Subject: Benchtop glue dispensing robot for our rental fleet

Hello,

We rent production equipment to small assembly firms. We need a benchtop XYZ glue dispensing robot with flip bars, which turn the parts so that glue reaches their sides as well as their tops. We would take 200 a year. Hirers change every few months. The machines get moved, leaned on and dripped on, and are run by people who have never seen one before.

A load is four rows of parts, each row up to 300 mm long. Parts are 30 to 45 mm wide and up to 25 mm tall, with beads along the top and both long sides. A row with its fixture weighs up to 1 kg; allow 10 kg of work and fixtures in all, and 5 kg at the needle for heavier tools. We want 500 mm/s across the bench, a quarter turn within one second, and the needle back on the same spot within 0.05 mm. A 100 N push on the head should move the needle by less than 0.2 mm.

With everything moving, it must stay within 750 mm width, 1,250 mm depth and 750 mm height. Our lift trolley takes 90 kg.

It runs on 220 V single phase, rated 400 W, and on air at 0.5 MPa through 6 mm tube. It takes the usual 30 cc barrels, 25 mm in diameter, with Luer needles. An operator should change a barrel without tools. If the power fails, the needle must not drop. One palm must be able to stop everything. Hirers put their own guard round the machine.

Between hires our technician cleans and greases it on the bench. It must go back together without being measured again.

Regards,
Fleet manager

## Design

**1. What four turning rows demand**

A 50 mm bar, 20 mm thick, carries each row. With 25 mm parts on it, its outermost corner swings at √(25² + 35²) = 43 mm. Two neighbours need 86 mm, so a 105 mm pitch leaves 19 mm. The outer bars then lie 157.5 mm from the centre. Turned outward, their farthest bead is at 157.5 + 10 + 25 = 192.5 mm, so X gets 400 mm of stroke. Y also gets 400 mm, to cover the 364 mm bars. Z gets 100 mm: the tip moves between 398.5 and 298.5 mm above the bench. The lowest side bead, on a 30 mm part, is at 306.5 mm; the level bars' tops are at 301.5 mm.

**2. Move the work, not the gantry**

A travelling gantry would save bench depth. It would need guides under two columns 600 mm apart, kept in step, and every move would shake the needle's own support. I fix the gantry and run the table on one central module. The price is swept depth: about 1,110 mm from the flip housing at the rear to the knobs in front, which the 1,250 mm allows.

**3. One screw module, used twice**

Braking the loaded table takes about 140 N. A belt softer than 140 / 0.05 = 2,800 N/mm would stretch more than 0.05 mm under that and swing before it settles, and it would want retensioning between hires. So X and Y have 16 mm ball screws of 20 mm lead, between two 15 mm rails 95 mm apart.

Both sit in the same 6063 extrusion, with a trough for the screw and two hollow ledges for the rails. Two hundred machines use 200 × (0.582 + 0.628) = 242 m a year, enough for a die. Rail seats, one locating shoulder and the land for the screw's supports are milled in one set-up, so that they agree.

- **Y:** the 2 N m motor, rated at half its holding torque, gives 1 × 2π × 0.9 / 0.02 = 280 N. About half remains at 600 mm/s. The moving mass is an estimated 31 kg, and the screw and rotor act like 8 kg more, so 140 / 39 = 3.6 m/s² before friction.
- **X:** the 1.2 N m motor gives 170 N, or 85 N at speed, for about 13 kg.
- **Overrun:** two polyurethane buffers at each end take 9 J. The loaded table brings about 7 J, including its rotating parts.

**4. A needle that stays up**

The Z slide and tool weigh about 6.9 kg, or 68 N. A 12 mm screw of 10 mm lead gives 320 N. An in-line motor would make the head taller, so the motor hangs behind and drives through a 1:1 belt. The brake is on the screw, not the motor, so it also holds if the belt breaks. The load puts 68 × 0.01 / 2π = 0.11 N m on it; it holds 0.36 N m.

**5. Two motors for four bars**

Four motors would need four drivers for the bars alone. One motor would need a chain of three link belts, with play growing toward the last bar. I use one motor per pair: a 3:1 belt to the first bar, and a link belt to its twin. Two rows with their weight 22.5 mm off the axis need 2 × 9.81 × 0.0225 = 0.44 N m; the drive gives 2.8 N m. The twin's pulley has a slit clamp hub, so its bar can be set level with the first.

Without a brake, an unbalanced pair would swing when power is cut: it puts 0.44 / 3 = 0.15 N m on its motor. So each flip motor has a spring-applied brake built in, which holds 0.36 N m. That makes the motor 40 mm longer, and the flip housing has the room.

Each bar turns in two 6001 bearings at the rear and one 608 in a front post. It lifts out upward once its two side screws are loose.

**6. A frame that people lean on**

The columns are 30 mm aluminium plates on a 12 mm bed. The bed alone would bend under a fore-and-aft push, so a 15 × 76 mm rail stands on each edge and ties the column to the front foot. Plates suit 200 a year: castings would still need their joint faces milled. Dowels locate the main joints, so that they return to place; where a joint has two, one enters a hole and the other a slot.

**7. Glue, fingers and strangers**

Covers are 1.2 mm DC01 sheet (2 mm on the beam's front), laser cut, bent and powder coated; flip housing, head cover and base shell are welded first. The Y carriage reaches out under the cover's lips, so no slot opens upward over the screw. The beam's slots are 11 mm wide.

The barrel's neck centres itself in a 90° cone, and a thumbscrew presses the barrel into a vee. The red stop button stands alone in the middle of the panel. It cuts the 24 V to the drivers' enable inputs, contactor, brakes and glue valve, and the brakes then hold. The guard's door switch plugs into a two-channel socket at the rear, in series with the button, so an open door does the same. With nothing plugged in, the machine stays off; the technician keeps a bridging plug for the bench.

**8. Bought parts and cable ways**

Guides, screws, bearings, closed-loop motors, drivers, supplies, air parts and pendant are bought. Flip-drive cables run in a drag chain beside the table, 25 mm clear of the column. Z's cables and the air tube rise in the near column and cross in a second chain inside the beam. Drivers, controller, supplies and contactor sit in two trays let into the bed from above.

**Making**

- Milled 6061, anodised: plates, blocks, columns, bars.
- Extruded 6063, then milled: Y bed and X beam.
- Turned C45, blackened: spindles and idle pins.
- Laser-cut DC01, mostly bent: painted covers; zinc-plated trays, brackets and retainers.

**Assembly**

1. Bolt columns, side rails, feet and risers to the bed; add the Y module.
2. Drop in the trays, wire them, and fit the Y carriage.
3. Slide the base shell on from the front; add the front panel and rear cover.
4. Bolt the saddle to the Y carriage. Build the table aside, level each pair of bars, and bolt it to the saddle; slide in the Y cover.
5. Add the X module and its chain, then close the beam and columns.
6. Bolt on the Z unit, its cover, the face plate and the syringe holder.
7. Test earth, stop circuit and air; then home and calibrate.

**Check against the brief**

- Four rows, beads on three faces: met, if both pairs are turned together for the side beads. The bars are 364 mm long and the farthest bead lies inside the ±200 mm stroke, provided that the fixture lifts the parts by no more than 200 − 192.5 = 7.5 mm, which the buyer has to confirm.
- 1 kg a row: met; 0.44 N m needed, 2.8 N m given.
- 10 kg of work and 5 kg at the needle: met on drive force; guides to be tested.
- 500 mm/s: met, 600 mm/s. Quarter turn: met, 0.5 s plus ramps; the spare 2.8 − 0.44 = 2.36 N m turns about 0.003 kg m², so they add under 0.01 s.
- 0.05 mm return: to be tested. One encoder count on X and Y is 20 / 4,000 = 0.005 mm.
- 100 N push: to be tested; I estimate 0.02 mm fore and aft and 0.09 mm sideways.
- Space: met, about 681 mm wide over the pendant cradle, 1,110 mm deep over the travel, 649 mm high.
- 90 kg: met. My tally of the pieces is 81.4 kg and the rating is 83 kg, which leaves 1.6 kg for cables and air lines; the first machine gets weighed.
- 220 V: met. 400 W: not shown; the supplies are rated 350 + 50 W at their outputs, so at full load they draw more than 400 W. The drives' load has to be worked out and capped to suit; mains draw with losses is to be tested.
- Air and barrels: met up to the 6 mm socket on the head; the barrel's cap and hose are not part of the machine.
- Barrel change without tools: to be tested, since the thumbscrew's lock nut must be kept finger tight; a knurled nut must replace the hexagon one.
- Needle on power failure: met on torque, 0.36 N m against 0.11 N m; any slip before the brake bites is to be tested. One-palm stop: missed on X and Y, which coast; the timed relay below must cure that. The bars are held, 0.36 N m against 0.15 N m at the motor; their slip before the brakes bite, and the rest, are to be tested.
- Service: met on Y, whose cover slides off after two screws. On X the head cover comes off, which bares Z as well, and its air tube and Z's leads are unplugged first, then the Z unit comes off its four screws and two dowels, and the beam's front sheet after it; the unit's return is to be tested. Face plate, holder, syringe seat and barrel ring still need dowels before they can come off for cleaning and go back unmeasured.
- Drips and new users: not shown. The Y cover's sides are open 11 mm above the deck, so the deck's slot needs a rim to keep glue out. It can be only about 1 mm high, since the Y carriage passes 1.8 mm above the deck; whether that is enough is to be tested. The controls need labels, which aren't in the model yet.
- Cost: not costed.

**Trade-offs and open points**

- The flip housing sweeps 377 mm behind the base, so the guard must enclose it.
- At the ends of X, 17 mm remains between the carriage's arm and the column: a finger trap inside the guard. An open door must stop X before a hand can reach it, but X and Y coast once their drives are cut, so a timed relay must be added that lets the drives brake them first. It must wait longer than the table's 0.6 / 3.6 = 0.17 s; its delay, its contacts and its place among the trays' cables have to be worked out.
- The flip brakes sit on the motors, not on the bars, so a torn belt still frees one or both bars of its pair. This stays open: the bars need a catch of their own, or the buyer must say whether a closed guard is enough.
- The face plate hangs 15.5 mm above the needle's tip, so the needle cannot go deeper than that beside a taller part.
- Over the rear 40 mm of each bar, the face plate would meet the clamp screws in Z's last 7 mm. Soft limits in the controller must keep the tip at 298.5 + 7 = 305.5 mm or higher there, which still reaches the lowest side bead at 306.5 mm.

The model still lacks the timed relay, the soft limits, the knurled nut, the dowels from face plate to barrel ring, the slot's rim and the labels.

design.py (build123d, millimetres) builds the pieces and their assembly, and ends with product, the parts list, where each made piece names the folder of its shop programs. Its other words: bodies: what moves as one, the first standing still; joins: how the copies of a body hold; joints: a tree, each at 0 in the pose drawn; stops: copies that meet at the end of a range; loops: pins that close a linkage; couples: gears, screws, belts and cables; cables: drawn only; order: each copy with the way it comes from, and how far; show: about six seconds of the product at work; yearly: how many are made in a year; spec: the ratings, loads, sizes and flows of such a product; drives: what moves each axis; tools: tool points with their payload. Part 1 of 5:

FILE: design.py
"""Benchtop glue dispensing robot with four flip bars. +x is the machine's front; its X axis runs along y, its Y axis along x."""

from functools import cache
from math import acos, atan2, ceil, cos, degrees, hypot, pi, radians, sin, sqrt, tan

from build123d import *


# ---------------------------------------------------------------- sizes: standard parts
SHEET, BRACKET_SHEET, RETAINER_T = 1.2, 2, 3
SEAM, COVER_PLAY = 0.3, 0.4  # gap between neighbouring sheets; a side, between a welded and coated cover and what it slides onto
PITCH = {3: 0.5, 4: 0.7, 5: 0.8, 6: 1, 8: 1.25}
TAP_DRILL = {3: 2.5, 4: 3.3, 5: 4.2, 6: 5, 8: 6.8}
CLEARANCE = {3: 3.4, 4: 4.5, 5: 5.5, 6: 6.6, 8: 9}
CAP_HEAD = {3: 5.5, 4: 7, 5: 8.5, 6: 10, 8: 13}
COUNTERBORE = {3: 6.5, 4: 7.5, 5: 9.5, 6: 11, 8: 14}
KEY = {3: 2.5, 4: 3, 5: 4, 6: 5, 8: 6}
CLINCH_HOLE = {3: 4.2, 4: 5.4}
DOWEL, DOWEL_TIGHT, DOWEL_SLIP, DOWEL_DEPTH, DOWEL_SLOT = 4, 3.98, 4.02, 6.5, 6  # the second dowel of a joint enters a slot that points at the first
LEAD_IN, TIGHT = 0.5, 0.02  # TIGHT: a pressed bearing's seat is so much under its ring
NIP = 0.2  # a pair of bearings stands so far out of its seat, so that the retainer clamps it
BEARINGS = {"7001": (12, 28, 8, 17.1), "6001": (12, 28, 8, 17.1), "6000": (10, 26, 8, 15.1), "608": (8, 22, 7, 12.5)}  # bore, outside, width, inner ring
MOTOR_SIDE, MOTOR_BOLTS, MOTOR_PILOT, MOTOR_FLANGE, MOTOR_SHAFT, MOTOR_SHAFT_L = 56.4, 47.14, 38.1, 5, 8, 21  # NEMA 23
SHORT_MOTOR, LONG_MOTOR, BRAKED_MOTOR = 76, 96, 136  # 1.2 and 2 N m with their encoders, and 2 N m with a brake as well
RAIL_W, RAIL_H, RAIL_PITCH, RAIL_GRIP = 15, 15, 60, 9.7  # HG15 profile rail
RAIL_SHOULDER = 2.5  # height of the edge that an axis's first rail is pushed against; its second is lined up by the carriage
BLOCK_W, BLOCK_L, BLOCK_H, BLOCK_BOLTS = 34, 61.4, 28, 26  # HGH15 block
BUFFER_D, BUFFER_L = 12, 18  # 345 N/mm; a pair takes 9 J in the 5.2 that it can give, and the loaded table brings 7 J
SENSOR_HOLES = [(-7, -3.5), (-7, 3.5)]
FLAG_L, FLAG_W, FLAG_HOLES = 33, 15, [(5, 9.5), (13, 9.5)]
GROMMET_HOLE = 26
CHAIN_W, CHAIN_H, CHAIN_PITCH, CHAIN_TURN, CHAIN_PIN = 27, 19, 20, 28, 5  # drag chain; CHAIN_TURN: degrees a link in the bend
CHAIN_BOLTS, CHAIN_INSERT = [(9, -6), (9, 6)], 4  # from a chain's end, and across it
BELT_PITCH, BELT_W, BELT_BACK, BELT_TRACK = 3, 9, 1.2, 10  # HTD 3M on Z, 3GT on the flip drives

# ---------------------------------------------------------------- sizes: base
HALF = 317.5
INSIDE = HALF - SHEET
SKIRT_Z, BED_Z, BED_T, PILLAR_L = 50, 60, 12, 90
BED_TOP = BED_Z + BED_T
DECK_UNDER = BED_TOP + PILLAR_L
DECK_Z = DECK_UNDER + SHEET
BACK_X, BACK_HALF, APRON_X = -25, 288, 665
NOSE_X, NOSE_Z, NOSE_SLOPE, NOSE_R = 675.5, 87, 18, 28
BROW_X = NOSE_X - (DECK_Z - NOSE_Z) * tan(radians(NOSE_SLOPE))
PANEL_H, LIP_H = 60, 49  # up the slope from the nose
PANEL_SCREWS = [(y, 54.3) for y in (-305, -200, 200, 305)]
REGULATORS, GAUGES = [(-80, 27), (80, 27)], [(-145, 27), (145, 27)]
STOP_AT, STOP_D, STOP_H = (0, 33), 29, 15  # alone between the knobs, with room for a palm
FLUSH_BUTTONS = [(245, 27), (-200, 27), (200, 27)]  # reset, and a start button for each hand
SKIRT_SCREW_Z = 67.5
SIDE_SCREWS = [(x, SKIRT_SCREW_Z) for x in (191, 532)]
END_SCREWS = [(y, SKIRT_SCREW_Z) for y in (-210, 0, 210)]
FEET = [(x, y) for x in (40, 577) for y in (-280, 280)]  # their screws' tips stand free beside the columns
FOOT_H, FOOT_D, SPACER_D = 24, 52, 50
PILLARS = [(20, -165), (20, 165)]  # clear of the mains inlet and its leads
DECK_PROPS = [(x, y) for x in (190, 410) for y in (-76, 76)]  # pillars under the edges of the deck's slot
DECK_SLOT_HALF, DECK_SLOT_END = 70, 575
DECK_EARTH, BED_EARTH, REAR_EARTH, TRAY_EARTH = (618, -38), (70, 235), (245, 100), (290, 115)
WINDOW_X, WINDOW_Y, WINDOW_R = (126, 534), (83, 291), 8
TRAY_PLAY, TRAY_FLANGE = 1.2, 12.5  # the trays are pans that are let into the bed's windows from above and hang by their flanges
TRAY_SCREWS = [(x, y) for x in (WINDOW_X[0] - 7, WINDOW_X[1] + 7) for y in (105, 255)]
TRAY_Z, TRAY_TOP = BED_Z - SHEET, BED_Z
DRIVERS = [(168 + 81 * k, -226.5) for k in range(5)]  # U1, U2, Z, X, Y
DRIVER_BOLTS = [(0, -56), (0, 56)]
BOARD_AT, BOARD_L, BOARD_W, BOARD_T, BOARD_LIFT = (260, -125), 170, 76, 1.6, 8
BOARD_HOLES = [(x, y) for x in (-80, 0, 80) for y in (-33, 33)]
JACKS = {"U1": (-66, -32), "U2": (-50, -32), "Z": (-34, -32), "X": (-18, -32), "Y": (14, -32), "brake": (29, -32), "valve": (40, -32), "contactor": (51, -32), "fan": (62, -32),
         "U1 home": (-67, 32), "U2 home": (-54, 32), "Z home": (-41, 32), "X home": (-28, 32), "Y home": (-15, 32), "stop": (12, 32), "buttons": (26, 32), "pendant": (44, 32), "24 V": (64, 32), "door": (-76, 0)}
PENDANT_PORT, VALVE_AT, EJECTOR_AT = (158, -115), (460, -130), (506, -130)
VALVE_BOLTS, EJECTOR_BOLTS = [(-18, 0), (18, 0)], [(0, -12), (0, 12)]
VALVE_H, EJECTOR_H, FITTING_H = 28, 20, 5
VALVE_PORTS, EJECTOR_PORTS = [(x, y) for y in (-16, 0, 16) for x in (-7, 7)], [(-14, 0), (14, 0)]
MOTOR_SUPPLY, LOGIC_SUPPLY, CONTACTOR_AT, STRIP_AT = (290, 230), (478, 240), (440, 135), (200, 135)
MOTOR_SUPPLY_BOLTS, LOGIC_SUPPLY_BOLTS = [(x, y) for x in (-75, 75) for y in (-25, 25)], [(-27.5, 0), (27.5, 0)]
CONTACTOR_BOLTS, STRIP_BOLTS = [(-30, 0), (30, 0)], [(-36, 0), (36, 0)]
INLET_AT, FAN_AT, VENT_AT = (200, 118), (115, 118), (-150, 118)  # y and z on the rear cover
INLET_BOLTS, FAN_BOLTS = [(-20, 0), (20, 0)], [(y, z) for y in (-25, 25) for z in (-25, 25)]
AIR_IN, CABLE_PORT, LEAD_PORT, DOOR_PORT = (-268, 128), (-236, 96), (-204, 113), (-100, 118)

# ---------------------------------------------------------------- sizes: the screw module of X and Y
# Its x runs along the screw toward the motor
STROKE, LEAD = 400, 20
MODULE_END, Y_BED_END = 314, 268
FLOOR_Z, FLOOR_T, FLOOR_HALF, LEDGE_Z = -30, 10, 66.8, 2
LEDGE_IN, LEDGE_OUT, LEDGE_WALL, LEDGE_T = 36, 59, 4, 9
MODULE_BACK, BLOCK_TOP = FLOOR_Z - FLOOR_T, LEDGE_Z + BLOCK_H
RAIL_Y, RAIL_L, BLOCK_X = 47.5, 540, 31
SHOULDERS = (-RAIL_Y - RAIL_W / 2, RAIL_Y + RAIL_W / 2 + 0.5)  # the first touches its rail, the second is clear
LAND_HALF = 31  # the strip of the floor that is faced for the screw's supports, in one set-up with the rail seats
SUPPORT_HALF, SUPPORT_TOP, SUPPORT_BOLT = 29, 28.5, 15
FLOAT_T, BEARING_BLOCK_T, MOTOR_PLATE_T, HOUSING_L, HOUSING_HALF, HOUSING_LOW = 14, 20, 10, 40, 26, -27
NUT_START = -MODULE_END + FLOAT_T + BUFFER_L
BEARING_X = NUT_START + STROKE + HOUSING_L + BUFFER_L
MOTOR_X = MODULE_END - SHORT_MOTOR
SUPPORT_X = [-MODULE_END + FLOAT_T / 2, BEARING_X + BEARING_BLOCK_T / 2, MOTOR_X - MOTOR_PLATE_T / 2]
COUPLING_X, COUPLING_L, COUPLING_SCREWS = 203.5, 30, (6, 22)
NUT_D, NUT_FLANGE_T, NUT_BOLT_CIRCLE = 28, 10, 38  # 1620 ball nut
HOUSING_BOLTS = [(x, y) for x in (8, 32) for y in (-20, 20)]
BUFFERS, FLAG_AT = [(-21.5, 21.5), (21.5, -21.5)], (19, -24)
HOME_AT = (BEARING_X - 9, -HOUSING_HALF - SHEET / 2)
RETAINER_D, RETAINER_BORE, RETAINER_CIRCLE = 46, 23, 36
PLATE_GRIP = {4: 5.5, 5: 4.5}  # metal left under the heads in a carriage

# ---------------------------------------------------------------- sizes: Y axis and table
Y_ORIGIN, Y_SCREW_Z, Y_AT = 292, 130, 305  # Y_AT: how far the table stands from its rear stop, where the needle is past the bars' front ends
CARRIAGE_X, CARRIAGE_L, CARRIAGE_HALF, RISER_IN = 343.5, 145, 150, 135
PAD_AHEAD = 30  # the guide blocks lie so far ahead of the saddle's middle
CARRIAGE_Z, WING_Z, WING_T = Y_SCREW_Z + BLOCK_TOP, 165, 8
Y_RAIL_X = CARRIAGE_X + PAD_AHEAD - Y_AT + STROKE / 2 - Y_ORIGIN
Y_NUT_X = NUT_START + Y_AT
RISERS, RISER_BOLT, RISER_GRIP = (-230, 213), 18, 6  # near the rows of feet, so that the bed sags alike over the stroke
Y_COVER_HALF, Y_COVER_END, Y_COVER_Z, Y_COVER_LIP, Y_COVER_LEG = 131, 597, 184, 174.5, 7
COVER_BLOCK_T, COVER_BLOCK_HALF, COVER_BLOCK_H, COVER_BLOCK_BOLT, COVER_SCREW = 12, 110, 10.5, 90, (60, 6.5)
COVER_REST_HALF, RIB_HALF, TONGUE_L, TONGUE_H = 128, 20, 10, 5.5
COVER_BLOCKS = (BACK_X + 1 + COVER_BLOCK_T / 2, Y_COVER_END - SHEET - COVER_BLOCK_T / 2)
SADDLE_L, SADDLE_HALF, SADDLE_Z, PLATE_T = 304, 155, 185.5, 12
TABLE_Z = SADDLE_Z + PLATE_T
TABLE_TOP = TABLE_Z + PLATE_T
TABLE_X, TABLE_HALF = (20, 591), 160
SADDLE_BOLTS = [(x, y) for x in (-55, 55) for y in (-142.5, 142.5)]
SADDLE_DOWELS = [(0, -142.5), (0, 142.5)]
TABLE_BOLTS = [(x, y) for x in (257, 466) for y in (-112, 0, 112)]
TABLE_DOWELS = [(230, -140), (480, 140)]
Y_CHAIN_X, Y_CHAIN_Y, Y_CHAIN_END, Y_CHAIN_RISE, Y_CHAIN_LINKS = -19, CABLE_PORT[0], 45, 73, 26  # chain and bracket pass the column with 25 to spare, for fingers
Y_CHAIN_TOP = DECK_Z + Y_CHAIN_RISE + CHAIN_H

# ---------------------------------------------------------------- sizes: flip unit
U_Z, BAR_X = 291.5, 353.5
BAR_PITCH = 105  # closed up until 30 of work on an outer bar, turned outward, lies within the X stroke
BAR_Y = [(k - 1.5) * BAR_PITCH for k in range(4)]
BAR_L, BAR_W, BAR_H, BAR_SLOT_X, FRAME_L = 364, 50, 20, 172.5, 435
END_L, END_HALF, BOSS_L, BOSS_HALF, BOSS_TOP = 31, 15, 23, 9, 19
TENON_W, TENON_L, TENON_LOW, TENON_R, TENON_LEAD = 14, 11, -6, 3, 1.5
TENON_HALF, NECK_R, DIMPLE_D, DIMPLE_L = TENON_W / 2 - 0.05, 4.2, 4.2, 2  # the clamp screw's tip enters the dimple
PIVOT_D, PIVOT_L, PIVOT_FLAT, TOP_SCREW_X, SIDE_SCREW_X = 10, 15, 4.5, 10.5, 25
POST_X, POST_T, POST_HALF, POST_TOP, POST_FOOT_HALF, POST_FOOT_H, POST_BOLT = 578, 14, 16, 15, 27.5, 9, 23
CROSS_X, CROSS_HALF, CROSS_H = (567, 592), BAR_Y[-1] + POST_FOOT_HALF, 15
CROSS_TOP = TABLE_TOP + CROSS_H
CROSS_BOLTS = [(573, 70 * k) for k in range(-2, 3)]
CROSS_DOWELS = [(573, -BAR_PITCH), (573, BAR_PITCH)]
HOOD_X, HOOD_HALF, HOOD_Z, HOOD_R, HOOD_SLOT = (-97, 133), 210, 319, 15, 14
HOOD_IN = HOOD_HALF - SHEET - COVER_PLAY
HOOD_LOW, HOOD_SCREW_Z = TABLE_TOP + SEAM, 217.5
WALL_X, WALL_T, WALL_TOP = 110, 20, 315
WALL_SCREW_X, HOOD_BACK_SCREWS, BRACKET_SCREWS = 116, (-170, 0, 170), (32, 55)
WALL_BOLTS = [(WALL_X + WALL_T / 2, y) for y in (-128, -25, 25, 128)]
WALL_DOWELS = [(WALL_X + WALL_T / 2, y) for y in (-BAR_PITCH, BAR_PITCH)]
FLOOR_SCREWS = [(x, y) for x in (32, 50) for y in ((-150, 150) if x == 32 else (-50, 50))]
HOOD_PORTS = [(0, -180), (-33, -180)]
U_TEETH, U_BELT, LINK_BELT = (16, 48), 243, 357  # a motor drives the near bar of its pair, and that bar drives its twin
U_MOTOR_Y, U_MOTOR_DROP = (-BAR_PITCH, BAR_PITCH), 49.1
U_MOTOR_Z = U_Z - U_MOTOR_DROP
U_PILLAR_L, U_PLATE_T, U_PILLARS = 40, 6, [(-38, -22), (38, -22), (0, 58)]  # about the motor
U_PLATE_X = WALL_X - U_PILLAR_L
U_BELT_X, LINK_BELT_X, U_PULLEY_X = 77, 94, 100  # U_PULLEY_X: the spindles' shoulders
U_MOTOR_HUB, U_HUB_D, CLAMP_L, CLAMP_SCREW_R, CLAMP_SEAT = 5, 22, 10, 8, 2.5
U_PIN_D, U_PIN_R = 2, 19.5  # the flag pin runs so far out that its sensor stands clear of the hub's clamp screw
IDLER_D, IDLER_DROP, IDLER_THROW, IDLER_GRIP = 20, 21.4, 2, 14
U_HOME = (BAR_PITCH / 2 - U_PIN_R, U_MOTOR_DROP)  # about the motor

# ---------------------------------------------------------------- sizes: gantry
COLUMN_D, COLUMN_IN, BEAM_Z = 115, 275, 447
BEAM_LOW, BEAM_TOP = BEAM_Z - FLOOR_HALF - SHEET, BEAM_Z + FLOOR_HALF + SHEET
X_SCREW_X, X_AT = 72, 135  # X_AT: how far the head stands from its near stop
BEAM_BACK = X_SCREW_X + MODULE_BACK
HEAD_Y = X_AT - STROKE / 2
X_NUT_X = NUT_START + X_AT
CORE_Y, CORE_T, CORE_TOP, UPRIGHT_GRIP = 300, 30, 512, 21
CORE_X, CORE_WINDOW_X, CORE_WINDOW_Z = (2 * SHEET, COLUMN_D - 2 * SHEET), (BEAM_BACK, 83), (95, 215)
SIDE_RAIL_T, SIDE_RAIL_END, SIDE_RAIL_H = 15, 600, 76  # a rail on each edge of the bed braces the column to the front foot
SIDE_RAIL_BOLTS, SIDE_RAIL_TIES = [140 + 110 * k for k in range(5)], (108, 139)  # x of its screws from the bed, z of those from the column
CORE_BOLTS, CORE_DOWEL, BEAM_DOWEL = (22, 93), 57.5, 32
COLUMN_SCREW_Z = (187, 360)
BEAM_SCREWS = [(BEAM_BACK + FLOOR_T / 2, y) for y in (-200, 0, 200)]
SLOT_W, SLOT_PLAY = 11, 1.5  # the beam's slots are too narrow for a finger
BEAM_TAB_Y, BEAM_TAB_SCREWS = 263.5, [(93, -269), (93, 269)]
X_CARRIAGE_HALF, X_CARRIAGE_T, ARM_IN, ARM_T, ARM_L = 58, 10, 70, 10, 22
BEAM_FRONT_X = X_SCREW_X + BLOCK_TOP + X_CARRIAGE_T + SLOT_PLAY
ARM_RELIEF = X_CARRIAGE_T + 2 * SLOT_PLAY - SLOT_W  # the carriage is so much thinner where it passes through the slots
ARM_BOLTS, ARM_Z = (-22, 22), (BEAM_Z - ARM_IN - ARM_T / 2, BEAM_Z + ARM_IN + ARM_T / 2)
X_CHAIN_X, X_CHAIN_Y, X_CHAIN_RISE, X_CHAIN_LINKS = 16.5, 6, 83, 17
X_CHAIN_TOP = BEAM_LOW + SHEET + X_CHAIN_RISE + CHAIN_H
CRADLE_X, CRADLE_Z, CRADLE_HALF, CRADLE_D, CRADLE_LIP, CRADLE_PLAY = 62.5, (397, 428), 46.5, 43, 12, 0.6
CRADLE_SCREWS = [(CRADLE_X - 16, 414.5), (CRADLE_X + 16, 414.5)]
PENDANT_T, PENDANT_BACK_T = 34.5, 12

# ---------------------------------------------------------------- sizes: head; y is measured from its middle
HEAD_HALF, HEAD_X, HEAD_TOP, HEAD_R, HEAD_NOTCH_Z = 60, 184, 649, 28, 525
HEAD_IN = HEAD_HALF - SHEET
HEAD_LOW, HEAD_FLOOR_Z = BEAM_Z - ARM_IN - ARM_T, BEAM_Z + ARM_IN + ARM_T
BACK_PLATE_X, BACK_PLATE_T = X_SCREW_X + BLOCK_TOP + ARM_L, 12
Z_RAIL_X = BACK_PLATE_X + BACK_PLATE_T
SLIDE_X, SLIDE_T, SLIDE_Z, SLIDE_H, SLIDE_HALF, CHEEK_T, SLOT_TOP = Z_RAIL_X + BLOCK_H, 10, 510, 62, 71, 10, 582
Z_STROKE, Z_UP, Z_LEAD = 100, 3, 10
Z_SCREW_X, Z_RAIL_Y, Z_RAIL_Z, Z_RAIL_L = 155, 39, 490, 180
FOOT_TOP = HEAD_LOW + ARM_T
TOP_BLOCK_Z, TOP_BLOCK_T = SLIDE_Z + SLIDE_H + Z_UP + BUFFER_L, 18
TOP_BLOCK_TOP = TOP_BLOCK_Z + TOP_BLOCK_T
BUFFER_POST = SLIDE_Z + Z_UP - Z_STROKE - BUFFER_L - FOOT_TOP
Z_BUFFER, Z_HOME = (169, -32), (SLIDE_X + SLIDE_T + SHEET / 2, 40)
TOP_BLOCK_BOLTS, FOOT_BLOCK_BOLTS = [(130, -25), (130, 25)], [(130, -45), (130, 45)]
TOP_BLOCK_DOWELS, FOOT_BLOCK_DOWELS = [(130, -42), (130, 42)], [(130, -33), (130, 33)]
Z_NUT_D, Z_NUT_BOLTS = 24, [(Z_SCREW_X + x, y) for x in (-8, 8) for y in (-13.9, 13.9)]  # 1210 ball nut
Z_RETAINER_D, Z_RETAINER_BORE, Z_RETAINER_CIRCLE = 40, 18, 30
Z_TEETH, Z_BELT, Z_PLATE_T, Z_PLATE_BOLTS = 24, 240, 6, [(138, -33), (138, 33)]
Z_MOTOR_X = Z_SCREW_X - (Z_BELT - Z_TEETH * BELT_PITCH) / 2
Z_PULLEY_Z = TOP_BLOCK_TOP + 9
BRAKE_D, BRAKE_H, BRAKE_BOLTS = 37, 24, [(Z_SCREW_X, -15), (Z_SCREW_X, 15)]
BRAKE_HUB_TOP, BRAKE_FLOAT = 14, 0.3  # its hub slides on the screw's flat, so far each way, and the disc finds its own gap
CABLE_WAY_Y, CABLE_HOLE_Z = 50.5, 581
HEAD_SIDE_SCREW, HEAD_FRONT_SCREWS, HEAD_BACK_SCREWS = (153, ARM_Z[0]), [(-45, ARM_Z[0]), (45, ARM_Z[0])], [(-45, 536), (45, 536)]
HEAD_FLOOR_SCREWS, HEAD_PORT, AIR_OUT = [(117, -42), (117, 42)], (X_CHAIN_X, -37), (X_CHAIN_X, 590)
HEAD_PORT_L, HEAD_PORT_W = 26, 12  # its grommet keeps the cables in a row, 2 clear of the slot's edges
HANGER_FOOT, HANGER_NECK, HANGER_HEAD = 19, 7, 10
HANGER_SCREWS = [(X_CHAIN_X, X_CHAIN_Y - y) for y in (12, 21)]
FACE_X, FACE_T, FACE_LOW, FACE_BOLT_Y = 188, 14, 411, 65.5
FACE_BOLT_Z = [564 - 25.5 * k for k in range(6)]
HOLDER_X, HOLDER_T, HOLDER_Z, HOLDER_HALF, HOLDER_BOLT_Y = FACE_X + FACE_T, 10, (450, 531), 50, 38
FACE_TAP_Z = [420.5 + 20 * k for k in range(8)]
HOLDER_BOLTS = [(y, z) for y in (-HOLDER_BOLT_Y, HOLDER_BOLT_Y) for z in (FACE_TAP_Z[2], FACE_TAP_Z[5])]
SEAT_X, SEAT_T, SEAT_HALF, SEAT_Z, SEAT_H = HOLDER_X + HOLDER_T, 7, 13, 432, 8
SEAT_BOLTS = [(0, 458), (0, 486)]
RING_Z, RING_H, RING_HALF = 500.5, 7, 17
RING_BOLTS = [(y, RING_Z + RING_H / 2) for y in (-12, 12)]
NEEDLE_X, NEEDLE_Z, BARREL_D, BARREL_TOP, BARREL_CORD, LUER_D = 235, 395.5, 25, 553, 3.5, 10
RING_NOSE, RING_POCKET, RING_POCKET_R = 19, 26.4, 11.5  # a square pocket on its corner: its rear flats are the vee for barrels up to 26
SEAT_BORE, SEAT_CONE, BARREL_NECK = 11.5, 15, 13  # the barrel's neck centres itself in a 90 degree cone
BARREL_Z = SEAT_Z + SEAT_H - (SEAT_CONE - BARREL_NECK) / 2
THUMB_D, THUMB_L, THUMB_SHANK = 11, 12, 14


# ---------------------------------------------------------------- places on faces; +z of each points out of the face
def facing(way, across, points):
    return [Location(Plane(origin=p, x_dir=across, z_dir=way)) for p in points]


def top(z, points):
    return facing((0, 0, 1), (1, 0, 0), [(x, y, z) for x, y in points])


def under(z, points):
    return facing((0, 0, -1), (1, 0, 0), [(x, y, z) for x, y in points])


def front(x, points):
    return facing((1, 0, 0), (0, 1, 0), [(x, y, z) for y, z in points])


def back(x, points):
    return facing((-1, 0, 0), (0, 1, 0), [(x, y, z) for y, z in points])


def far(y, points):
    return facing((0, 1, 0), (1, 0, 0), [(x, y, z) for x, z in points])


def near(y, points):
    return facing((0, -1, 0), (1, 0, 0), [(x, y, z) for x, z in points])


def sides(half, points):
    return near(-half, points) + far(half, points)


def sunk(places, depth):
    return [at * Pos(0, 0, -depth) for at in places]


def lifted(places, height):
    return sunk(places, -height)


def behind(places, thickness):
    """The same places on the other face of a wall."""
    return [at * Pos(0, 0, -thickness) * Rot(180, 0, 0) for at in places]


def each(frames, places):
    return [frame * at for frame in frames for at in places]


def about(centres, pattern):
    return [(a + u, b + v) for a, b in centres for u, v in pattern]


def square(side):
    return [(u * side / 2, v * side / 2) for u in (-1, 1) for v in (-1, 1)]


def ring(diameter):
    return square(diameter / sqrt(2))


def pair(offset, other=0):
    return [(-offset, other), (offset, other)]


CENTRE = [(0, 0)]
UP, DOWN, FRONT, BACK, FAR, NEAR = (0, 0, 1), (0, 0, -1), (1, 0, 0), (-1, 0, 0), (0, 1, 0), (0, -1, 0)
DOWNWARD = (Align.CENTER, Align.CENTER, Align.MAX)
UPWARD = (Align.CENTER, Align.CENTER, Align.MIN)
CUT = Mode.SUBTRACT


# ---------------------------------------------------------------- sketches
def outline(*corners):
    """A polygon; a third number rounds that corner."""
    with BuildSketch() as sketch:
        Polygon(*[c[:2] for c in corners], align=None)
        for radius in sorted({c[2] for c in corners if len(c) > 2}):
            fillet([sketch.vertices().sort_by_distance((*c[:2], 0))[0] for c in corners if c[2:] == (radius,)], radius)
    return sketch.sketch


def mirrored(*corners):
    """An outline from its half on the plus side of the first axis."""
    return outline(*corners, *[(c[0], -c[1], *c[2:]) for c in reversed(corners)])


def upright(*corners):
    """An outline from its half on the plus side of the second axis."""
    return outline(*corners, *[(-c[0], *c[1:]) for c in reversed(corners)])


def rectangles(centres, width, height, radius=0):
    with BuildSketch() as sketch:
        with Locations(*centres):
            RectangleRounded(width, height, radius) if radius else Rectangle(width, height)
    return sketch.sketch


def rectangle(u0, u1, v0, v1, radius=0):
    return rectangles([((u0 + u1) / 2, (v0 + v1) / 2)], abs(u1 - u0), abs(v1 - v0), radius)


def circles(centres, diameter):
    with BuildSketch() as sketch:
        with Locations(*centres):
            Circle(diameter / 2)
    return sketch.sketch


def slots(centres, length, width, angle=0):
    with BuildSketch() as sketch:
        with Locations(*centres):
            SlotOverall(length, width, rotation=angle)
    return sketch.sketch


def hexagon(across_flats):
    with BuildSketch() as sketch:
        RegularPolygon(across_flats / 2, 6, major_radius=False)
    return sketch.sketch


def bent(corners, t=SHEET):
    """The section of a bent sheet that lies left of these corners. Bends have one thickness inside; a third number is a larger outside radius."""
    points = [Vector(*c[:2]) for c in corners]
    ways = [(b - a).normalized() for a, b in zip(points, points[1:])]
    lefts = [Vector(-w.Y, w.X) for w in ways]
    this, other = [corners[0]], [tuple(points[0] + lefts[0] * t)[:2]]
    for k in range(1, len(points) - 1):
        outside = corners[k][2] if len(corners[k]) > 2 else 2 * t
        radii = (outside, outside - t) if ways[k - 1].cross(ways[k]).Z > 0 else (outside - t, outside)
        mitre = points[k] + (lefts[k - 1] + lefts[k]) * (t / (1 + lefts[k - 1].dot(lefts[k])))
        this.append((*corners[k][:2], radii[0]))
        other.append((mitre.X, mitre.Y, radii[1]))
    return outline(*this, corners[-1], tuple(points[-1] + lefts[-1] * t)[:2], *reversed(other))


# ---------------------------------------------------------------- features
def along_x(sketch, x0, x1, mode=Mode.ADD):
    """Extrudes a sketch of (y, z)."""
    extrude(Plane.YZ.offset(x0) * sketch, amount=x1 - x0, dir=(1, 0, 0), mode=mode)


def along_y(sketch, y0, y1, mode=Mode.ADD):
    """Extrudes a sketch of (x, z)."""
    extrude(Plane.XZ.offset(-y0) * sketch, amount=y1 - y0, dir=(0, 1, 0), mode=mode)


def along_z(sketch, z0, z1, mode=Mode.ADD):
    """Extrudes a sketch of (x, y)."""
    extrude(Plane.XY.offset(z0) * sketch, amount=z1 - z0, dir=(0, 0, 1), mode=mode)


def turned(profile, mode=Mode.ADD):
    """Revolves a profile of (diameter, z) about the z axis."""
    revolve(Plane.XZ * outline(*[(c[0] / 2, *c[1:]) for c in profile]), Axis.Z, mode=mode)


def shaft(start, *steps, edge=LEAD_IN):
    """The profile of a stepped shaft from its steps (diameter, z of the end), with both ends chamfered."""
    ends = [start] + [z for _, z in steps]
    corners = [(d, z) for k, (d, _) in enumerate(steps) for z in ends[k:k + 2]]
    (first, _), (last, end) = corners[0], corners[-1]
    return [(0, start), (first - 2 * edge, start), (first, start + edge), *corners[1:-1], (last, end - edge), (last - 2 * edge, end), (0, end)]


def drilled(places, diameter, depth):
    with Locations(*places):
        Cylinder(diameter / 2, depth, align=DOWNWARD, mode=CUT)


def pointed(places, diameter, depth):
    """A blind hole that ends in the drill's 118 degree point."""
    drilled(places, diameter, depth)
    with Locations(*behind(places, depth)):
        Cone(diameter / 2, 0, diameter / 2 / tan(radians(59)), align=UPWARD, mode=CUT)


def lead_in(places, diameter, size=LEAD_IN):
    with Locations(*places):
        Cone(diameter / 2 - size, diameter / 2 + size, 2 * size, align=DOWNWARD, mode=CUT)


def clear(places, size, depth=SHEET):
    drilled(places, CLEARANCE[size], depth)


def counterbored(places, size, thickness, grip):
    clear(places, size, thickness)
    drilled(places, COUNTERBORE[size], thickness - grip)


def tapped(places, size, depth):
    """A blind thread, drilled two pitches deeper than it is tapped."""
    pointed(places, TAP_DRILL[size], depth + 2 * PITCH[size])
    drilled(places, size, depth)


def tapped_through(places, size, thickness):
    drilled(places, size, thickness)


def dowelled(places, diameter, depth):
    """A blind reamed hole over its drilled pilot."""
    pointed(places, DOWEL - 0.2, depth + 0.6)
    drilled(places, diameter, depth)
    lead_in(places, diameter, 0.3)


def dowel_slot(pins, depth=DOWEL_DEPTH):
    """At the second of a joint's two dowels, toward the first: it sets the piece's angle and takes up any error of pitch."""
    first = (pins[1].inverse() * pins[0]).position
    extrude(pins[1] * slots(CENTRE, DOWEL_SLOT, DOWEL_SLIP, degrees(atan2(first.Y, first.X))), amount=-depth, mode=CUT)


def hole_and_slot(pins):
    dowelled(pins[:1], DOWEL_SLIP, DOWEL_DEPTH)
    dowel_slot(pins)


def hole_and_slot_through(pins, thickness):
    drilled(pins[:1], DOWEL_SLIP, thickness)
    dowel_slot(pins, thickness)


def seat(places, diameter, depth):
    drilled(places, diameter, depth)
    lead_in(places, diameter)


def pressed_seat(places, bearing):
    seat(places, BEARINGS[bearing][1] - TIGHT, BEARINGS[bearing][2])


def for_clinch(places, size, thickness=SHEET):
    drilled(places, CLINCH_HOLE[size], thickness)


# ---------------------------------------------------------------- frames of the sub-assemblies, and patterns that several pieces share
Y_AXIS = Pos(Y_ORIGIN, 0, Y_SCREW_Z)
X_AXIS = Location(Plane(origin=(X_SCREW_X, 0, BEAM_Z), x_dir=(0, 1, 0), z_dir=(1, 0, 0)))
AXES = [Y_AXIS, X_AXIS]
NUTS = [Y_AXIS * Pos(Y_NUT_X, 0, 0), X_AXIS * Pos(X_NUT_X, 0, 0)]
Y_CARRIAGE, X_CARRIAGE = Pos(CARRIAGE_X, 0, CARRIAGE_Z), X_AXIS * Pos(HEAD_Y, 0, BLOCK_TOP)
HEAD = Pos(0, HEAD_Y, 0)
PANEL = Location(Plane(origin=(NOSE_X, 0, NOSE_Z), x_dir=(0, 1, 0), z_dir=(cos(radians(NOSE_SLOPE)), 0, sin(radians(NOSE_SLOPE)))))
PENDANT = near(-HALF - CRADLE_D + BRACKET_SHEET + CRADLE_PLAY + PENDANT_T, [(CRADLE_X, CRADLE_Z[1])])[0]
END_BLOCKS = [at for y in BAR_Y for at in (Pos(BAR_X - FRAME_L / 2, y, U_Z), Pos(BAR_X + FRAME_L / 2, y, U_Z) * Rot(0, 0, 180))]
SPINDLES = [(y, U_Z) for y in BAR_Y]
U_MOTORS = [(y, U_MOTOR_Z) for y in U_MOTOR_Y]
U_PLATES = front(U_PLATE_X, U_MOTORS)
BLOCKS = [(x, y) for y in (-RAIL_Y, RAIL_Y) for x in (-BLOCK_X, BLOCK_X)]
BLOCK_SCREWS = about(BLOCKS, square(BLOCK_BOLTS))
RISER_DOWELS, BEAM_DOWELS = [(x, 0) for x in RISERS], pair(CORE_Y, BEAM_DOWEL)
SIDE_RAIL_SCREWS = [(x, y) for y in (-CORE_Y, CORE_Y) for x in SIDE_RAIL_BOLTS]
IDLER_SCREWS = [(y + IDLER_THROW, U_Z - IDLER_DROP) for y in U_MOTOR_Y]
Z_BLOCKS = pair(Z_RAIL_Y, SLIDE_Z + SLIDE_H / 2)
Y_HOUSING_BOLTS = about([(Y_ORIGIN + Y_NUT_X - CARRIAGE_X, 0)], HOUSING_BOLTS)
X_HOUSING_BOLTS = about([(X_NUT_X - HEAD_Y, 0)], HOUSING_BOLTS)
SUPPORT_BOLTS = [(x, y) for x in SUPPORT_X for y in (-SUPPORT_BOLT, SUPPORT_BOLT)]
RISER_BOLTS = [(x, y) for x in RISERS for y in (-RISER_BOLT, RISER_BOLT)]
BEAM_BOLTS = [(x, y) for x in (-CORE_Y, CORE_Y) for y in (-RAIL_Y, RAIL_Y)]
COLUMN_BOLTS = [(x, y) for y in (-CORE_Y, CORE_Y) for x in CORE_BOLTS]
COLUMN_SCREWS = [(y, z) for y in (-CORE_Y, CORE_Y) for z in COLUMN_SCREW_Z]
TRAY_BOLTS = [(x, side * y) for side in (-1, 1) for x, y in TRAY_SCREWS]
POST_BOLTS = [(POST_X + POST_T / 2, y + side) for y in BAR_Y for side in (-POST_BOLT, POST_BOLT)]
FACE_BOLTS = [(y, z) for z in FACE_BOLT_Z for y in (-FACE_BOLT_Y, FACE_BOLT_Y)]
Y_CHAIN_FIXED, Y_CHAIN_MOVING = about([(Y_CHAIN_X, Y_CHAIN_Y)], CHAIN_BOLTS), about([(Y_CHAIN_END, Y_CHAIN_Y)], CHAIN_BOLTS)
X_CHAIN_BOLTS = [(X_CHAIN_X + across, X_CHAIN_Y + along) for along, across in CHAIN_BOLTS]
Z_HOME_AT = Location(Plane(origin=(*Z_HOME, TOP_BLOCK_Z), x_dir=(0, 1, 0), z_dir=(0, 0, -1)))
Z_FLAG_AT = Location(Plane(origin=(SLIDE_X + SLIDE_T, Z_HOME[1] + FLAG_W / 2, TOP_BLOCK_Z - Z_UP - 10 - FLAG_L), x_dir=(0, 0, 1), z_dir=(1, 0, 0)))
U_HOME_AT = Pos(*U_HOME, 0) * Rot(0, 0, 90)
FLAG = near(-HOUSING_HALF, [FLAG_AT])[0]
# where each piece has its dowel hole and its dowel slot
Y_BED_PINS, X_BEAM_PINS = under(MODULE_BACK, RISER_DOWELS), under(MODULE_BACK, BEAM_DOWELS)
SADDLE_PINS, TABLE_PINS, WALL_PINS, CROSS_PINS = top(PLATE_T, SADDLE_DOWELS), under(0, TABLE_DOWELS), under(TABLE_TOP, WALL_DOWELS), under(0, CROSS_DOWELS)
TOP_BLOCK_PINS, FOOT_BLOCK_PINS, ARM_PINS = under(TOP_BLOCK_Z, TOP_BLOCK_DOWELS), top(FOOT_TOP, FOOT_BLOCK_DOWELS), back(BACK_PLATE_X, [(0, z) for z in ARM_Z])


def rail_holes(length):
    count = length // RAIL_PITCH
    return [(k - (count - 1) / 2) * RAIL_PITCH for k in range(count)]


def rail_bolts(middle):
    return [(middle + x, y) for y in (-RAIL_Y, RAIL_Y) for x in rail_holes(RAIL_L)]


Z_RAIL_BOLTS = [(y, Z_RAIL_Z + z) for y in (-Z_RAIL_Y, Z_RAIL_Y) for z in rail_holes(Z_RAIL_L)]


def on_slope(height, depth=0):
    """(x, z) of a point so far up the nose's slope, and so far behind the panel's face."""
    point = (PANEL * Pos(0, height, -depth)).position
    return point.X, point.Z


# ================================================================ base
def make_bed_plate():
    with BuildPart() as part:
        rear, nose, notch = BACK_X + SHEET, APRON_X - SHEET, COLUMN_IN - 4
        along_z(mirrored((rear, notch, 3), (3, notch, 6.5), (3, CORE_Y + CORE_T / 2), (COLUMN_D + 5, CORE_Y + CORE_T / 2), (COLUMN_D + 15, INSIDE), (nose, INSIDE, 3)), BED_Z, BED_TOP)
        for side in (-1, 1):
            along_z(rectangle(*WINDOW_X, side * WINDOW_Y[0], side * WINDOW_Y[1], WINDOW_R), BED_Z, BED_TOP, CUT)
        counterbored(under(BED_Z, COLUMN_BOLTS), 8, BED_T, 3.8)
        counterbored(under(BED_Z, SIDE_RAIL_SCREWS), 6, BED_T, 5.5)
        tapped_through(top(BED_TOP, FEET), 8, BED_T)
        tapped_through(top(BED_TOP, about([(Y_ORIGIN, 0)], RISER_BOLTS)), 6, BED_T)
        tapped_through(top(BED_TOP, TRAY_BOLTS + PILLARS + DECK_PROPS + [BED_EARTH]), 4, BED_T)
        drilled(top(BED_TOP, [(CORE_DOWEL, -CORE_Y), (CORE_DOWEL, CORE_Y)] + [(Y_ORIGIN + x, 0) for x in RISERS]), DOWEL_TIGHT, BED_T)
        tapped(sides(INSIDE, SIDE_SCREWS) + back(rear, END_SCREWS) + front(nose, END_SCREWS), 4, 11)
    return part.part


@cache
def make_side_rail():
    with BuildPart() as part:
        along_y(rectangle(CORE_X[1], SIDE_RAIL_END, BED_TOP, BED_TOP + SIDE_RAIL_H), -SIDE_RAIL_T / 2, SIDE_RAIL_T / 2)
        tapped(under(BED_TOP, [(x, 0) for x in SIDE_RAIL_BOLTS]), 6, 16.5)
        tapped(back(CORE_X[1], [(0, z) for z in SIDE_RAIL_TIES]), 6, 17.5)
    return part.part


FOOT_SPACER = shaft(0, (SPACER_D, BED_Z - FOOT_H))


@cache
def make_foot_spacer():
    with BuildPart() as part:
        turned(FOOT_SPACER)
        clear(top(BED_Z - FOOT_H, CENTRE), 8, BED_Z - FOOT_H)
    return part.part


def make_deck():
    """Top of the base shell, rolled over the brow into a lip that carries the front panel."""
    with BuildPart() as part:
        brow = BROW_X - SHEET / cos(radians(NOSE_SLOPE))
        along_y(bent([on_slope(LIP_H, SHEET), (brow, DECK_Z, NOSE_R), (0, DECK_Z)]), -INSIDE, INSIDE)
        along_z(rectangle(-10, DECK_SLOT_END, -DECK_SLOT_HALF, DECK_SLOT_HALF, 5), DECK_UNDER, DECK_Z, CUT)
        for side in (-1, 1):
            along_z(rectangle(-10, COLUMN_D + SEAM, side * (COLUMN_IN - SEAM), side * (HALF + 10), 0.6), DECK_UNDER, DECK_Z, CUT)
        clear(top(DECK_Z, PILLARS + [DECK_EARTH]), 4)
        clear(top(DECK_Z, [(COVER_BLOCKS[1], y) for y in (-COVER_BLOCK_BOLT, COVER_BLOCK_BOLT)]), 3)
        for_clinch(each([PANEL], top(-SHEET, PANEL_SCREWS)), 3)
    return part.part


@cache
def make_base_side():
    with BuildPart() as part:
        start = COLUMN_D + SEAM
        along_y(outline((start, SKIRT_Z), (APRON_X, SKIRT_Z, 1), (APRON_X, NOSE_Z, 1), (NOSE_X, NOSE_Z, 1), (BROW_X, DECK_Z, NOSE_R), (start, DECK_Z)), 0, SHEET)
        clear(near(0, SIDE_SCREWS), 4)
    return part.part


def make_front_panel():
    with BuildPart() as part:
        along_y(bent([(APRON_X, SKIRT_Z), (APRON_X, NOSE_Z), (NOSE_X, NOSE_Z), on_slope(PANEL_H)]), -INSIDE + SEAM, INSIDE - SEAM)
        clear(each([PANEL], top(0, PANEL_SCREWS)), 3)
        drilled(each([PANEL], top(0, REGULATORS)), 28.5, SHEET)
        drilled(each([PANEL], top(0, GAUGES)), 40.5, SHEET)
        drilled(each([PANEL], top(0, [STOP_AT] + FLUSH_BUTTONS)), 16.2, SHEET)
        clear(front(APRON_X, END_SCREWS), 4)
    return part.part


def make_rear_cover():
    with BuildPart() as part:
        corner, wall = 2 * SHEET + SEAM, (BACK_X, BACK_X + SHEET)
        along_y(bent([(-SEAM, DECK_Z), (BACK_X, DECK_Z), (BACK_X, SKIRT_Z)]), -BACK_HALF + corner, BACK_HALF - corner)
        along_z(bent([(-SEAM, BACK_HALF), (BACK_X, BACK_HALF), (BACK_X, -BACK_HALF), (-SEAM, -BACK_HALF)]), SKIRT_Z, DECK_Z - corner)
        clear(back(BACK_X, END_SCREWS + about([FAN_AT], FAN_BOLTS) + [REAR_EARTH]), 4)
        along_x(slots([(y + 7 * k, z) for y, z in (FAN_AT, VENT_AT) for k in range(-2, 3)], 50, 4, 90), *wall, CUT)
        along_x(rectangles([INLET_AT], 28, 48, 1), *wall, CUT)  # IEC C14 inlet with switch and fuse
        for_clinch(back(BACK_X, about([INLET_AT], INLET_BOLTS)), 3)
        drilled(back(BACK_X, [AIR_IN]), 14.2, SHEET)
        drilled(back(BACK_X, [DOOR_PORT]), 16.2, SHEET)
        drilled(back(BACK_X, [CABLE_PORT, LEAD_PORT]), GROMMET_HOLE, SHEET)
        clear(top(DECK_Z, Y_CHAIN_FIXED + [(COVER_BLOCKS[0], y) for y in (-COVER_BLOCK_BOLT, COVER_BLOCK_BOLT)]), 3)
    return part.part


def tray(side):
    """Its four walls stop short of the window's round corners."""
    (x0, x1), (y0, y1), flange = WINDOW_X, sorted(side * y for y in WINDOW_Y), BED_TOP + SHEET
    along_x(bent([(y0 + TRAY_PLAY, BED_TOP), (y0 + TRAY_PLAY, TRAY_Z), (y1 - TRAY_PLAY, TRAY_Z), (y1 - TRAY_PLAY, BED_TOP)]), x0 + WINDOW_R, x1 - WINDOW_R)
    along_y(bent([(x0 - TRAY_FLANGE, BED_TOP), (x0 + TRAY_PLAY, BED_TOP), (x0 + TRAY_PLAY, TRAY_Z), (x1 - TRAY_PLAY, TRAY_Z), (x1 - TRAY_PLAY, BED_TOP), (x1 + TRAY_FLANGE, BED_TOP)]), y0 + WINDOW_R, y1 - WINDOW_R)
    clear(top(flange, [(x, side * y) for x, y in TRAY_SCREWS]), 4)


def make_driver_tray():
    with BuildPart() as part:
        tray(-1)
        for_clinch(top(TRAY_TOP, about(DRIVERS, DRIVER_BOLTS) + about([BOARD_AT], BOARD_HOLES) + about([VALVE_AT], VALVE_BOLTS) + about([EJECTOR_AT], EJECTOR_BOLTS)), 3)
        drilled(top(TRAY_TOP, [PENDANT_PORT]), 16.2, SHEET)  # M16 cable gland
    return part.part


def make_supply_tray():
    with BuildPart() as part:
        tray(1)
        clear(top(TRAY_TOP, about([MOTOR_SUPPLY], MOTOR_SUPPLY_BOLTS) + [TRAY_EARTH]), 4)
        clear(top(TRAY_TOP, about([LOGIC_SUPPLY], LOGIC_SUPPLY_BOLTS)), 3)
        for_clinch(top(TRAY_TOP, about([CONTACTOR_AT], CONTACTOR_BOLTS) + about([STRIP_AT], STRIP_BOLTS)), 3)
    return part.part


def make_controller_board():
    with BuildPart() as part:
        along_z(rectangles(CENTRE, BOARD_L, BOARD_W), 0, BOARD_T)
        drilled(top(BOARD_T, BOARD_HOLES), 3.2, BOARD_T)
    return part.part


# ================================================================ screw module of X and Y
def module_section(stock=0):
    """The extrusion: a floor and two hollow ledges for the rails. The rail seats, their shoulders and the floor's land have this much stock on them."""
    def half(shoulder):
        land = [(LAND_HALF, FLOOR_Z), (LAND_HALF, FLOOR_Z + stock)] if stock else []
        return [(FLOOR_HALF, MODULE_BACK), (FLOOR_HALF, FLOOR_Z), (LEDGE_OUT, FLOOR_Z), (LEDGE_OUT, LEDGE_Z + RAIL_SHOULDER), (shoulder - stock, LEDGE_Z + RAIL_SHOULDER),
                (shoulder - stock, LEDGE_Z + stock), (LEDGE_IN, LEDGE_Z + stock), (LEDGE_IN, FLOOR_Z), *land]

    void = [(LEDGE_IN + LEDGE_WALL, FLOOR_Z), (LEDGE_OUT - LEDGE_WALL, FLOOR_Z), (LEDGE_OUT - LEDGE_WALL, LEDGE_Z - LEDGE_T), (LEDGE_IN + LEDGE_WALL, LEDGE_Z - LEDGE_T)]
    return half(SHOULDERS[1]) + [(-y, z) for y, z in reversed(half(-SHOULDERS[0]))], [void, [(-y, z) for y, z in reversed(void)]]


def module_bed(end, rails):
    rim, voids = module_section()
    along_x(outline(*rim), -MODULE_END, end)
    for void in voids:
        along_x(outline(*void), -MODULE_END, end, CUT)
    tapped_through(top(LEDGE_Z, rail_bolts(rails)), 4, LEDGE_T)
    counterbored(under(MODULE_BACK, SUPPORT_BOLTS), 5, FLOOR_T, 4.5)
    drilled(top(FLOOR_Z, [(x, 0) for x in SUPPORT_X]), DOWEL_TIGHT, FLOOR_T)
    tapped_through(top(FLOOR_Z, about([HOME_AT], SENSOR_HOLES)), 3, FLOOR_T)


def make_y_bed():
    with BuildPart() as part:
        module_bed(Y_BED_END, Y_RAIL_X)
        counterbored(top(FLOOR_Z, RISER_BOLTS), 6, FLOOR_T, RISER_GRIP)
        hole_and_slot_through(Y_BED_PINS, FLOOR_T)
    return part.part


def make_x_beam():
    with BuildPart() as part:
        module_bed(MODULE_END, 0)
        tapped_through(under(MODULE_BACK, BEAM_BOLTS), 6, FLOOR_T)
        hole_and_slot_through(X_BEAM_PINS, FLOOR_T)
        tapped(sides(FLOOR_HALF, [(y, x - X_SCREW_X) for x, y in BEAM_SCREWS]), 4, 9)
    return part.part


@cache
def make_y_riser():
    with BuildPart() as part:
        height = Y_SCREW_Z + MODULE_BACK - BED_TOP
        along_z(rectangles(CENTRE, 30, 2 * LEDGE_OUT, 2), 0, height)
        clear(top(height, [(0, -RISER_BOLT), (0, RISER_BOLT)]), 6, height)
        drilled(top(height, CENTRE), DOWEL_SLIP, height)
    return part.part


def support(thickness, depth=11):
    """A plate that stands in the trough, on two screws and a dowel."""
    along_x(upright((SUPPORT_HALF, FLOOR_Z), (SUPPORT_HALF, SUPPORT_TOP, 2)), -thickness / 2, thickness / 2)
    tapped(under(FLOOR_Z, [(0, -SUPPORT_BOLT), (0, SUPPORT_BOLT)]), 5, depth)
    dowelled(under(FLOOR_Z, CENTRE), DOWEL_SLIP, DOWEL_DEPTH)

@cache
def make_float_block():
    with BuildPart() as part:
        support(FLOAT_T)
        pressed_seat(front(FLOAT_T / 2, CENTRE), "6000")
        drilled(front(FLOAT_T / 2, CENTRE), 22, FLOAT_T)
        tapped_through(front(FLOAT_T / 2, BUFFERS), 4, FLOAT_T)
    return part.part


def bearing_pair_seat(places, thickness):
    """Two 6001 or 7001 bearings against a lip, and the retainer's threads."""
    seat(places, BEARINGS["6001"][1], 2 * BEARINGS["6001"][2] - NIP)
    drilled(places, RETAINER_BORE, thickness)
    tapped(each(places, top(0, ring(RETAINER_CIRCLE))), 3, 8.5)


@cache
def make_bearing_block():
    with BuildPart() as part:
        support(BEARING_BLOCK_T, 9.5)
        bearing_pair_seat(back(-BEARING_BLOCK_T / 2, CENTRE), BEARING_BLOCK_T)
        tapped(back(-BEARING_BLOCK_T / 2, BUFFERS), 4, 9)
    return part.part


def retainer(diameter, bore, circle):
    along_z(circles(CENTRE, diameter), 0, RETAINER_T)
    drilled(top(RETAINER_T, CENTRE), bore, RETAINER_T)
    clear(top(RETAINER_T, ring(circle)), 3, RETAINER_T)


@cache
def make_retainer():
    with BuildPart() as part:
        retainer(RETAINER_D, RETAINER_BORE, RETAINER_CIRCLE)
    return part.part


def motor_seat(place, thickness):
    seat([place], MOTOR_PILOT + 0.05, thickness)
    tapped_through(each([place], top(0, square(MOTOR_BOLTS))), 4, thickness)


@cache
def make_motor_plate():
    with BuildPart() as part:
        support(MOTOR_PLATE_T, 9.5)
        motor_seat(front(MOTOR_PLATE_T / 2, CENTRE)[0], MOTOR_PLATE_T)
    return part.part


@cache
def make_nut_housing():
    with BuildPart() as part:
        bevel = [(-HOUSING_HALF, HOUSING_LOW + 7), (14 - HOUSING_HALF, HOUSING_LOW)]  # passes over the home sensor's foot
        along_x(outline((HOUSING_HALF, HOUSING_LOW, 1), (HOUSING_HALF, BLOCK_TOP), (-HOUSING_HALF, BLOCK_TOP), *bevel), 0, HOUSING_L)
        seat(back(0, CENTRE), NUT_D, HOUSING_L)
        tapped(back(0, ring(NUT_BOLT_CIRCLE)), 5, 12)
        tapped(top(BLOCK_TOP, HOUSING_BOLTS), 5, 9.5)
        tapped(each([FLAG], top(0, FLAG_HOLES)), 3, 6.5)
    return part.part


@cache
def make_flag():
    with BuildPart() as part:
        along_z(rectangle(0, FLAG_L, 0, FLAG_W, 1), 0, SHEET)
        clear(top(SHEET, FLAG_HOLES), 3)
    return part.part


# ================================================================ table
def make_y_carriage():
    """Reaches out under the Y cover's lips, and up to the saddle."""
    with BuildPart() as part:
        low, high, crown = WING_Z - CARRIAGE_Z, WING_Z + WING_T - CARRIAGE_Z, SADDLE_Z - CARRIAGE_Z
        rear, nose, half = PAD_AHEAD - BLOCK_X - BLOCK_L / 2, PAD_AHEAD + BLOCK_X + BLOCK_L / 2, RAIL_Y + BLOCK_W / 2 + 1.5
        along_z(mirrored((rear, RISER_IN, 8.5), (-CARRIAGE_L / 2, RISER_IN), (-CARRIAGE_L / 2, CARRIAGE_HALF), (CARRIAGE_L / 2, CARRIAGE_HALF), (CARRIAGE_L / 2, 120, 8.5), (nose, half)), low, high)
        along_z(rectangles([(0, side * (RISER_IN + CARRIAGE_HALF) / 2) for side in (-1, 1)], CARRIAGE_L, CARRIAGE_HALF - RISER_IN), high, crown)
        along_z(rectangle(rear, nose, -half, half, 3), 0, low)
        counterbored(top(high, about([(PAD_AHEAD, 0)], BLOCK_SCREWS)), 4, high, PLATE_GRIP[4])
        counterbored(top(high, Y_HOUSING_BOLTS), 5, high, PLATE_GRIP[5])
        tapped(top(crown, SADDLE_BOLTS), 5, 12)
        dowelled(top(crown, SADDLE_DOWELS), DOWEL_TIGHT, 6)
    return part.part


def make_y_cover():
    """Open at the rear: with its two screws out it slides forward from under the saddle, and bares screw, rails and grease nipples."""
    with BuildPart() as part:
        corner, foot = 2 * SHEET + SEAM, DECK_Z + SEAM
        along_x(bent([(Y_COVER_HALF, foot), (Y_COVER_HALF, Y_COVER_Z), (-Y_COVER_HALF, Y_COVER_Z), (-Y_COVER_HALF, foot)]), BACK_X, Y_COVER_END - corner)
        along_y(rectangle(BACK_X - 5, Y_COVER_END - Y_COVER_LEG, DECK_Z - 5, Y_COVER_LIP, 1), -HALF, HALF, CUT)
        along_y(bent([(Y_COVER_END, DECK_Z + 2.5), (Y_COVER_END, Y_COVER_Z), (BACK_X, Y_COVER_Z)]), -Y_COVER_HALF + corner, Y_COVER_HALF - corner)
        clear(front(Y_COVER_END, pair(COVER_SCREW[0], DECK_Z + COVER_SCREW[1])), 3)
    return part.part


def make_y_cover_rib():
    """Spot welded under the cover, whose lips are too low to carry a hand. Its two tongues enter the rest and keep the cover's rear end down."""
    with BuildPart() as part:
        crown, start, tongue = Y_COVER_Z - SHEET, COVER_BLOCKS[0] + COVER_BLOCK_T / 2 + 2, Y_COVER_LIP + TONGUE_H
        along_x(bent([(RIB_HALF, Y_COVER_LIP), (RIB_HALF, crown), (-RIB_HALF, crown), (-RIB_HALF, Y_COVER_LIP)]), start, COVER_BLOCKS[1] - COVER_BLOCK_T / 2 - 2)
        for y in (-RIB_HALF, RIB_HALF - SHEET):
            along_y(outline((start, Y_COVER_LIP), (start, tongue), (start - TONGUE_L, tongue, 2.5), (start - TONGUE_L, Y_COVER_LIP, 2.5)), y, y + SHEET)
    return part.part


def make_cover_block():
    with BuildPart() as part:
        along_z(rectangles(CENTRE, COVER_BLOCK_T, 2 * COVER_BLOCK_HALF), 0, COVER_BLOCK_H)
        tapped_through(under(0, [(0, -COVER_BLOCK_BOLT), (0, COVER_BLOCK_BOLT)]), 3, COVER_BLOCK_H)
        tapped_through(front(COVER_BLOCK_T / 2, pair(*COVER_SCREW)), 3, COVER_BLOCK_T)
    return part.part


def make_cover_rest():
    with BuildPart() as part:
        along_z(rectangles(CENTRE, COVER_BLOCK_T, 2 * COVER_REST_HALF), 0, Y_COVER_Z - SHEET - DECK_Z)
        tapped(under(0, [(0, -COVER_BLOCK_BOLT), (0, COVER_BLOCK_BOLT)]), 3, 8.5)
        seat(front(COVER_BLOCK_T / 2, pair(RIB_HALF - SHEET / 2, Y_COVER_LIP + TONGUE_H / 2 - DECK_Z)), 6.4, COVER_BLOCK_T)
    return part.part


def make_saddle():
    with BuildPart() as part:
        along_z(rectangles(CENTRE, SADDLE_L, 2 * SADDLE_HALF, 10), 0, PLATE_T)
        along_z(rectangle(-70, 106, -124, 124, 15), 0, PLATE_T, CUT)
        counterbored(top(PLATE_T, SADDLE_BOLTS), 5, PLATE_T, 6)
        hole_and_slot_through(SADDLE_PINS, PLATE_T)
        tapped_through(top(PLATE_T, about([(-CARRIAGE_X, 0)], TABLE_BOLTS)), 5, PLATE_T)
        drilled(top(PLATE_T, about([(-CARRIAGE_X, 0)], TABLE_DOWELS)), DOWEL_TIGHT, PLATE_T)
    return part.part


def make_table():
    with BuildPart() as part:
        along_z(rectangle(*TABLE_X, -TABLE_HALF, TABLE_HALF, 5), 0, PLATE_T)
        for x0, x1 in ((142, 216), (272, 355), (367, 451), (494, 556)):  # lightened from below
            along_z(rectangles([((x0 + x1) / 2, y) for y in (-76, 76)], x1 - x0, 136, 12), 0, 7, CUT)
        counterbored(top(PLATE_T, TABLE_BOLTS), 5, PLATE_T, 6.5)
        hole_and_slot(TABLE_PINS)
        counterbored(under(0, WALL_BOLTS), 6, PLATE_T, 5.5)
        drilled(top(PLATE_T, WALL_DOWELS + CROSS_DOWELS), DOWEL_TIGHT, PLATE_T)
        tapped_through(top(PLATE_T, CROSS_BOLTS + FLOOR_SCREWS), 4, PLATE_T)
    return part.part
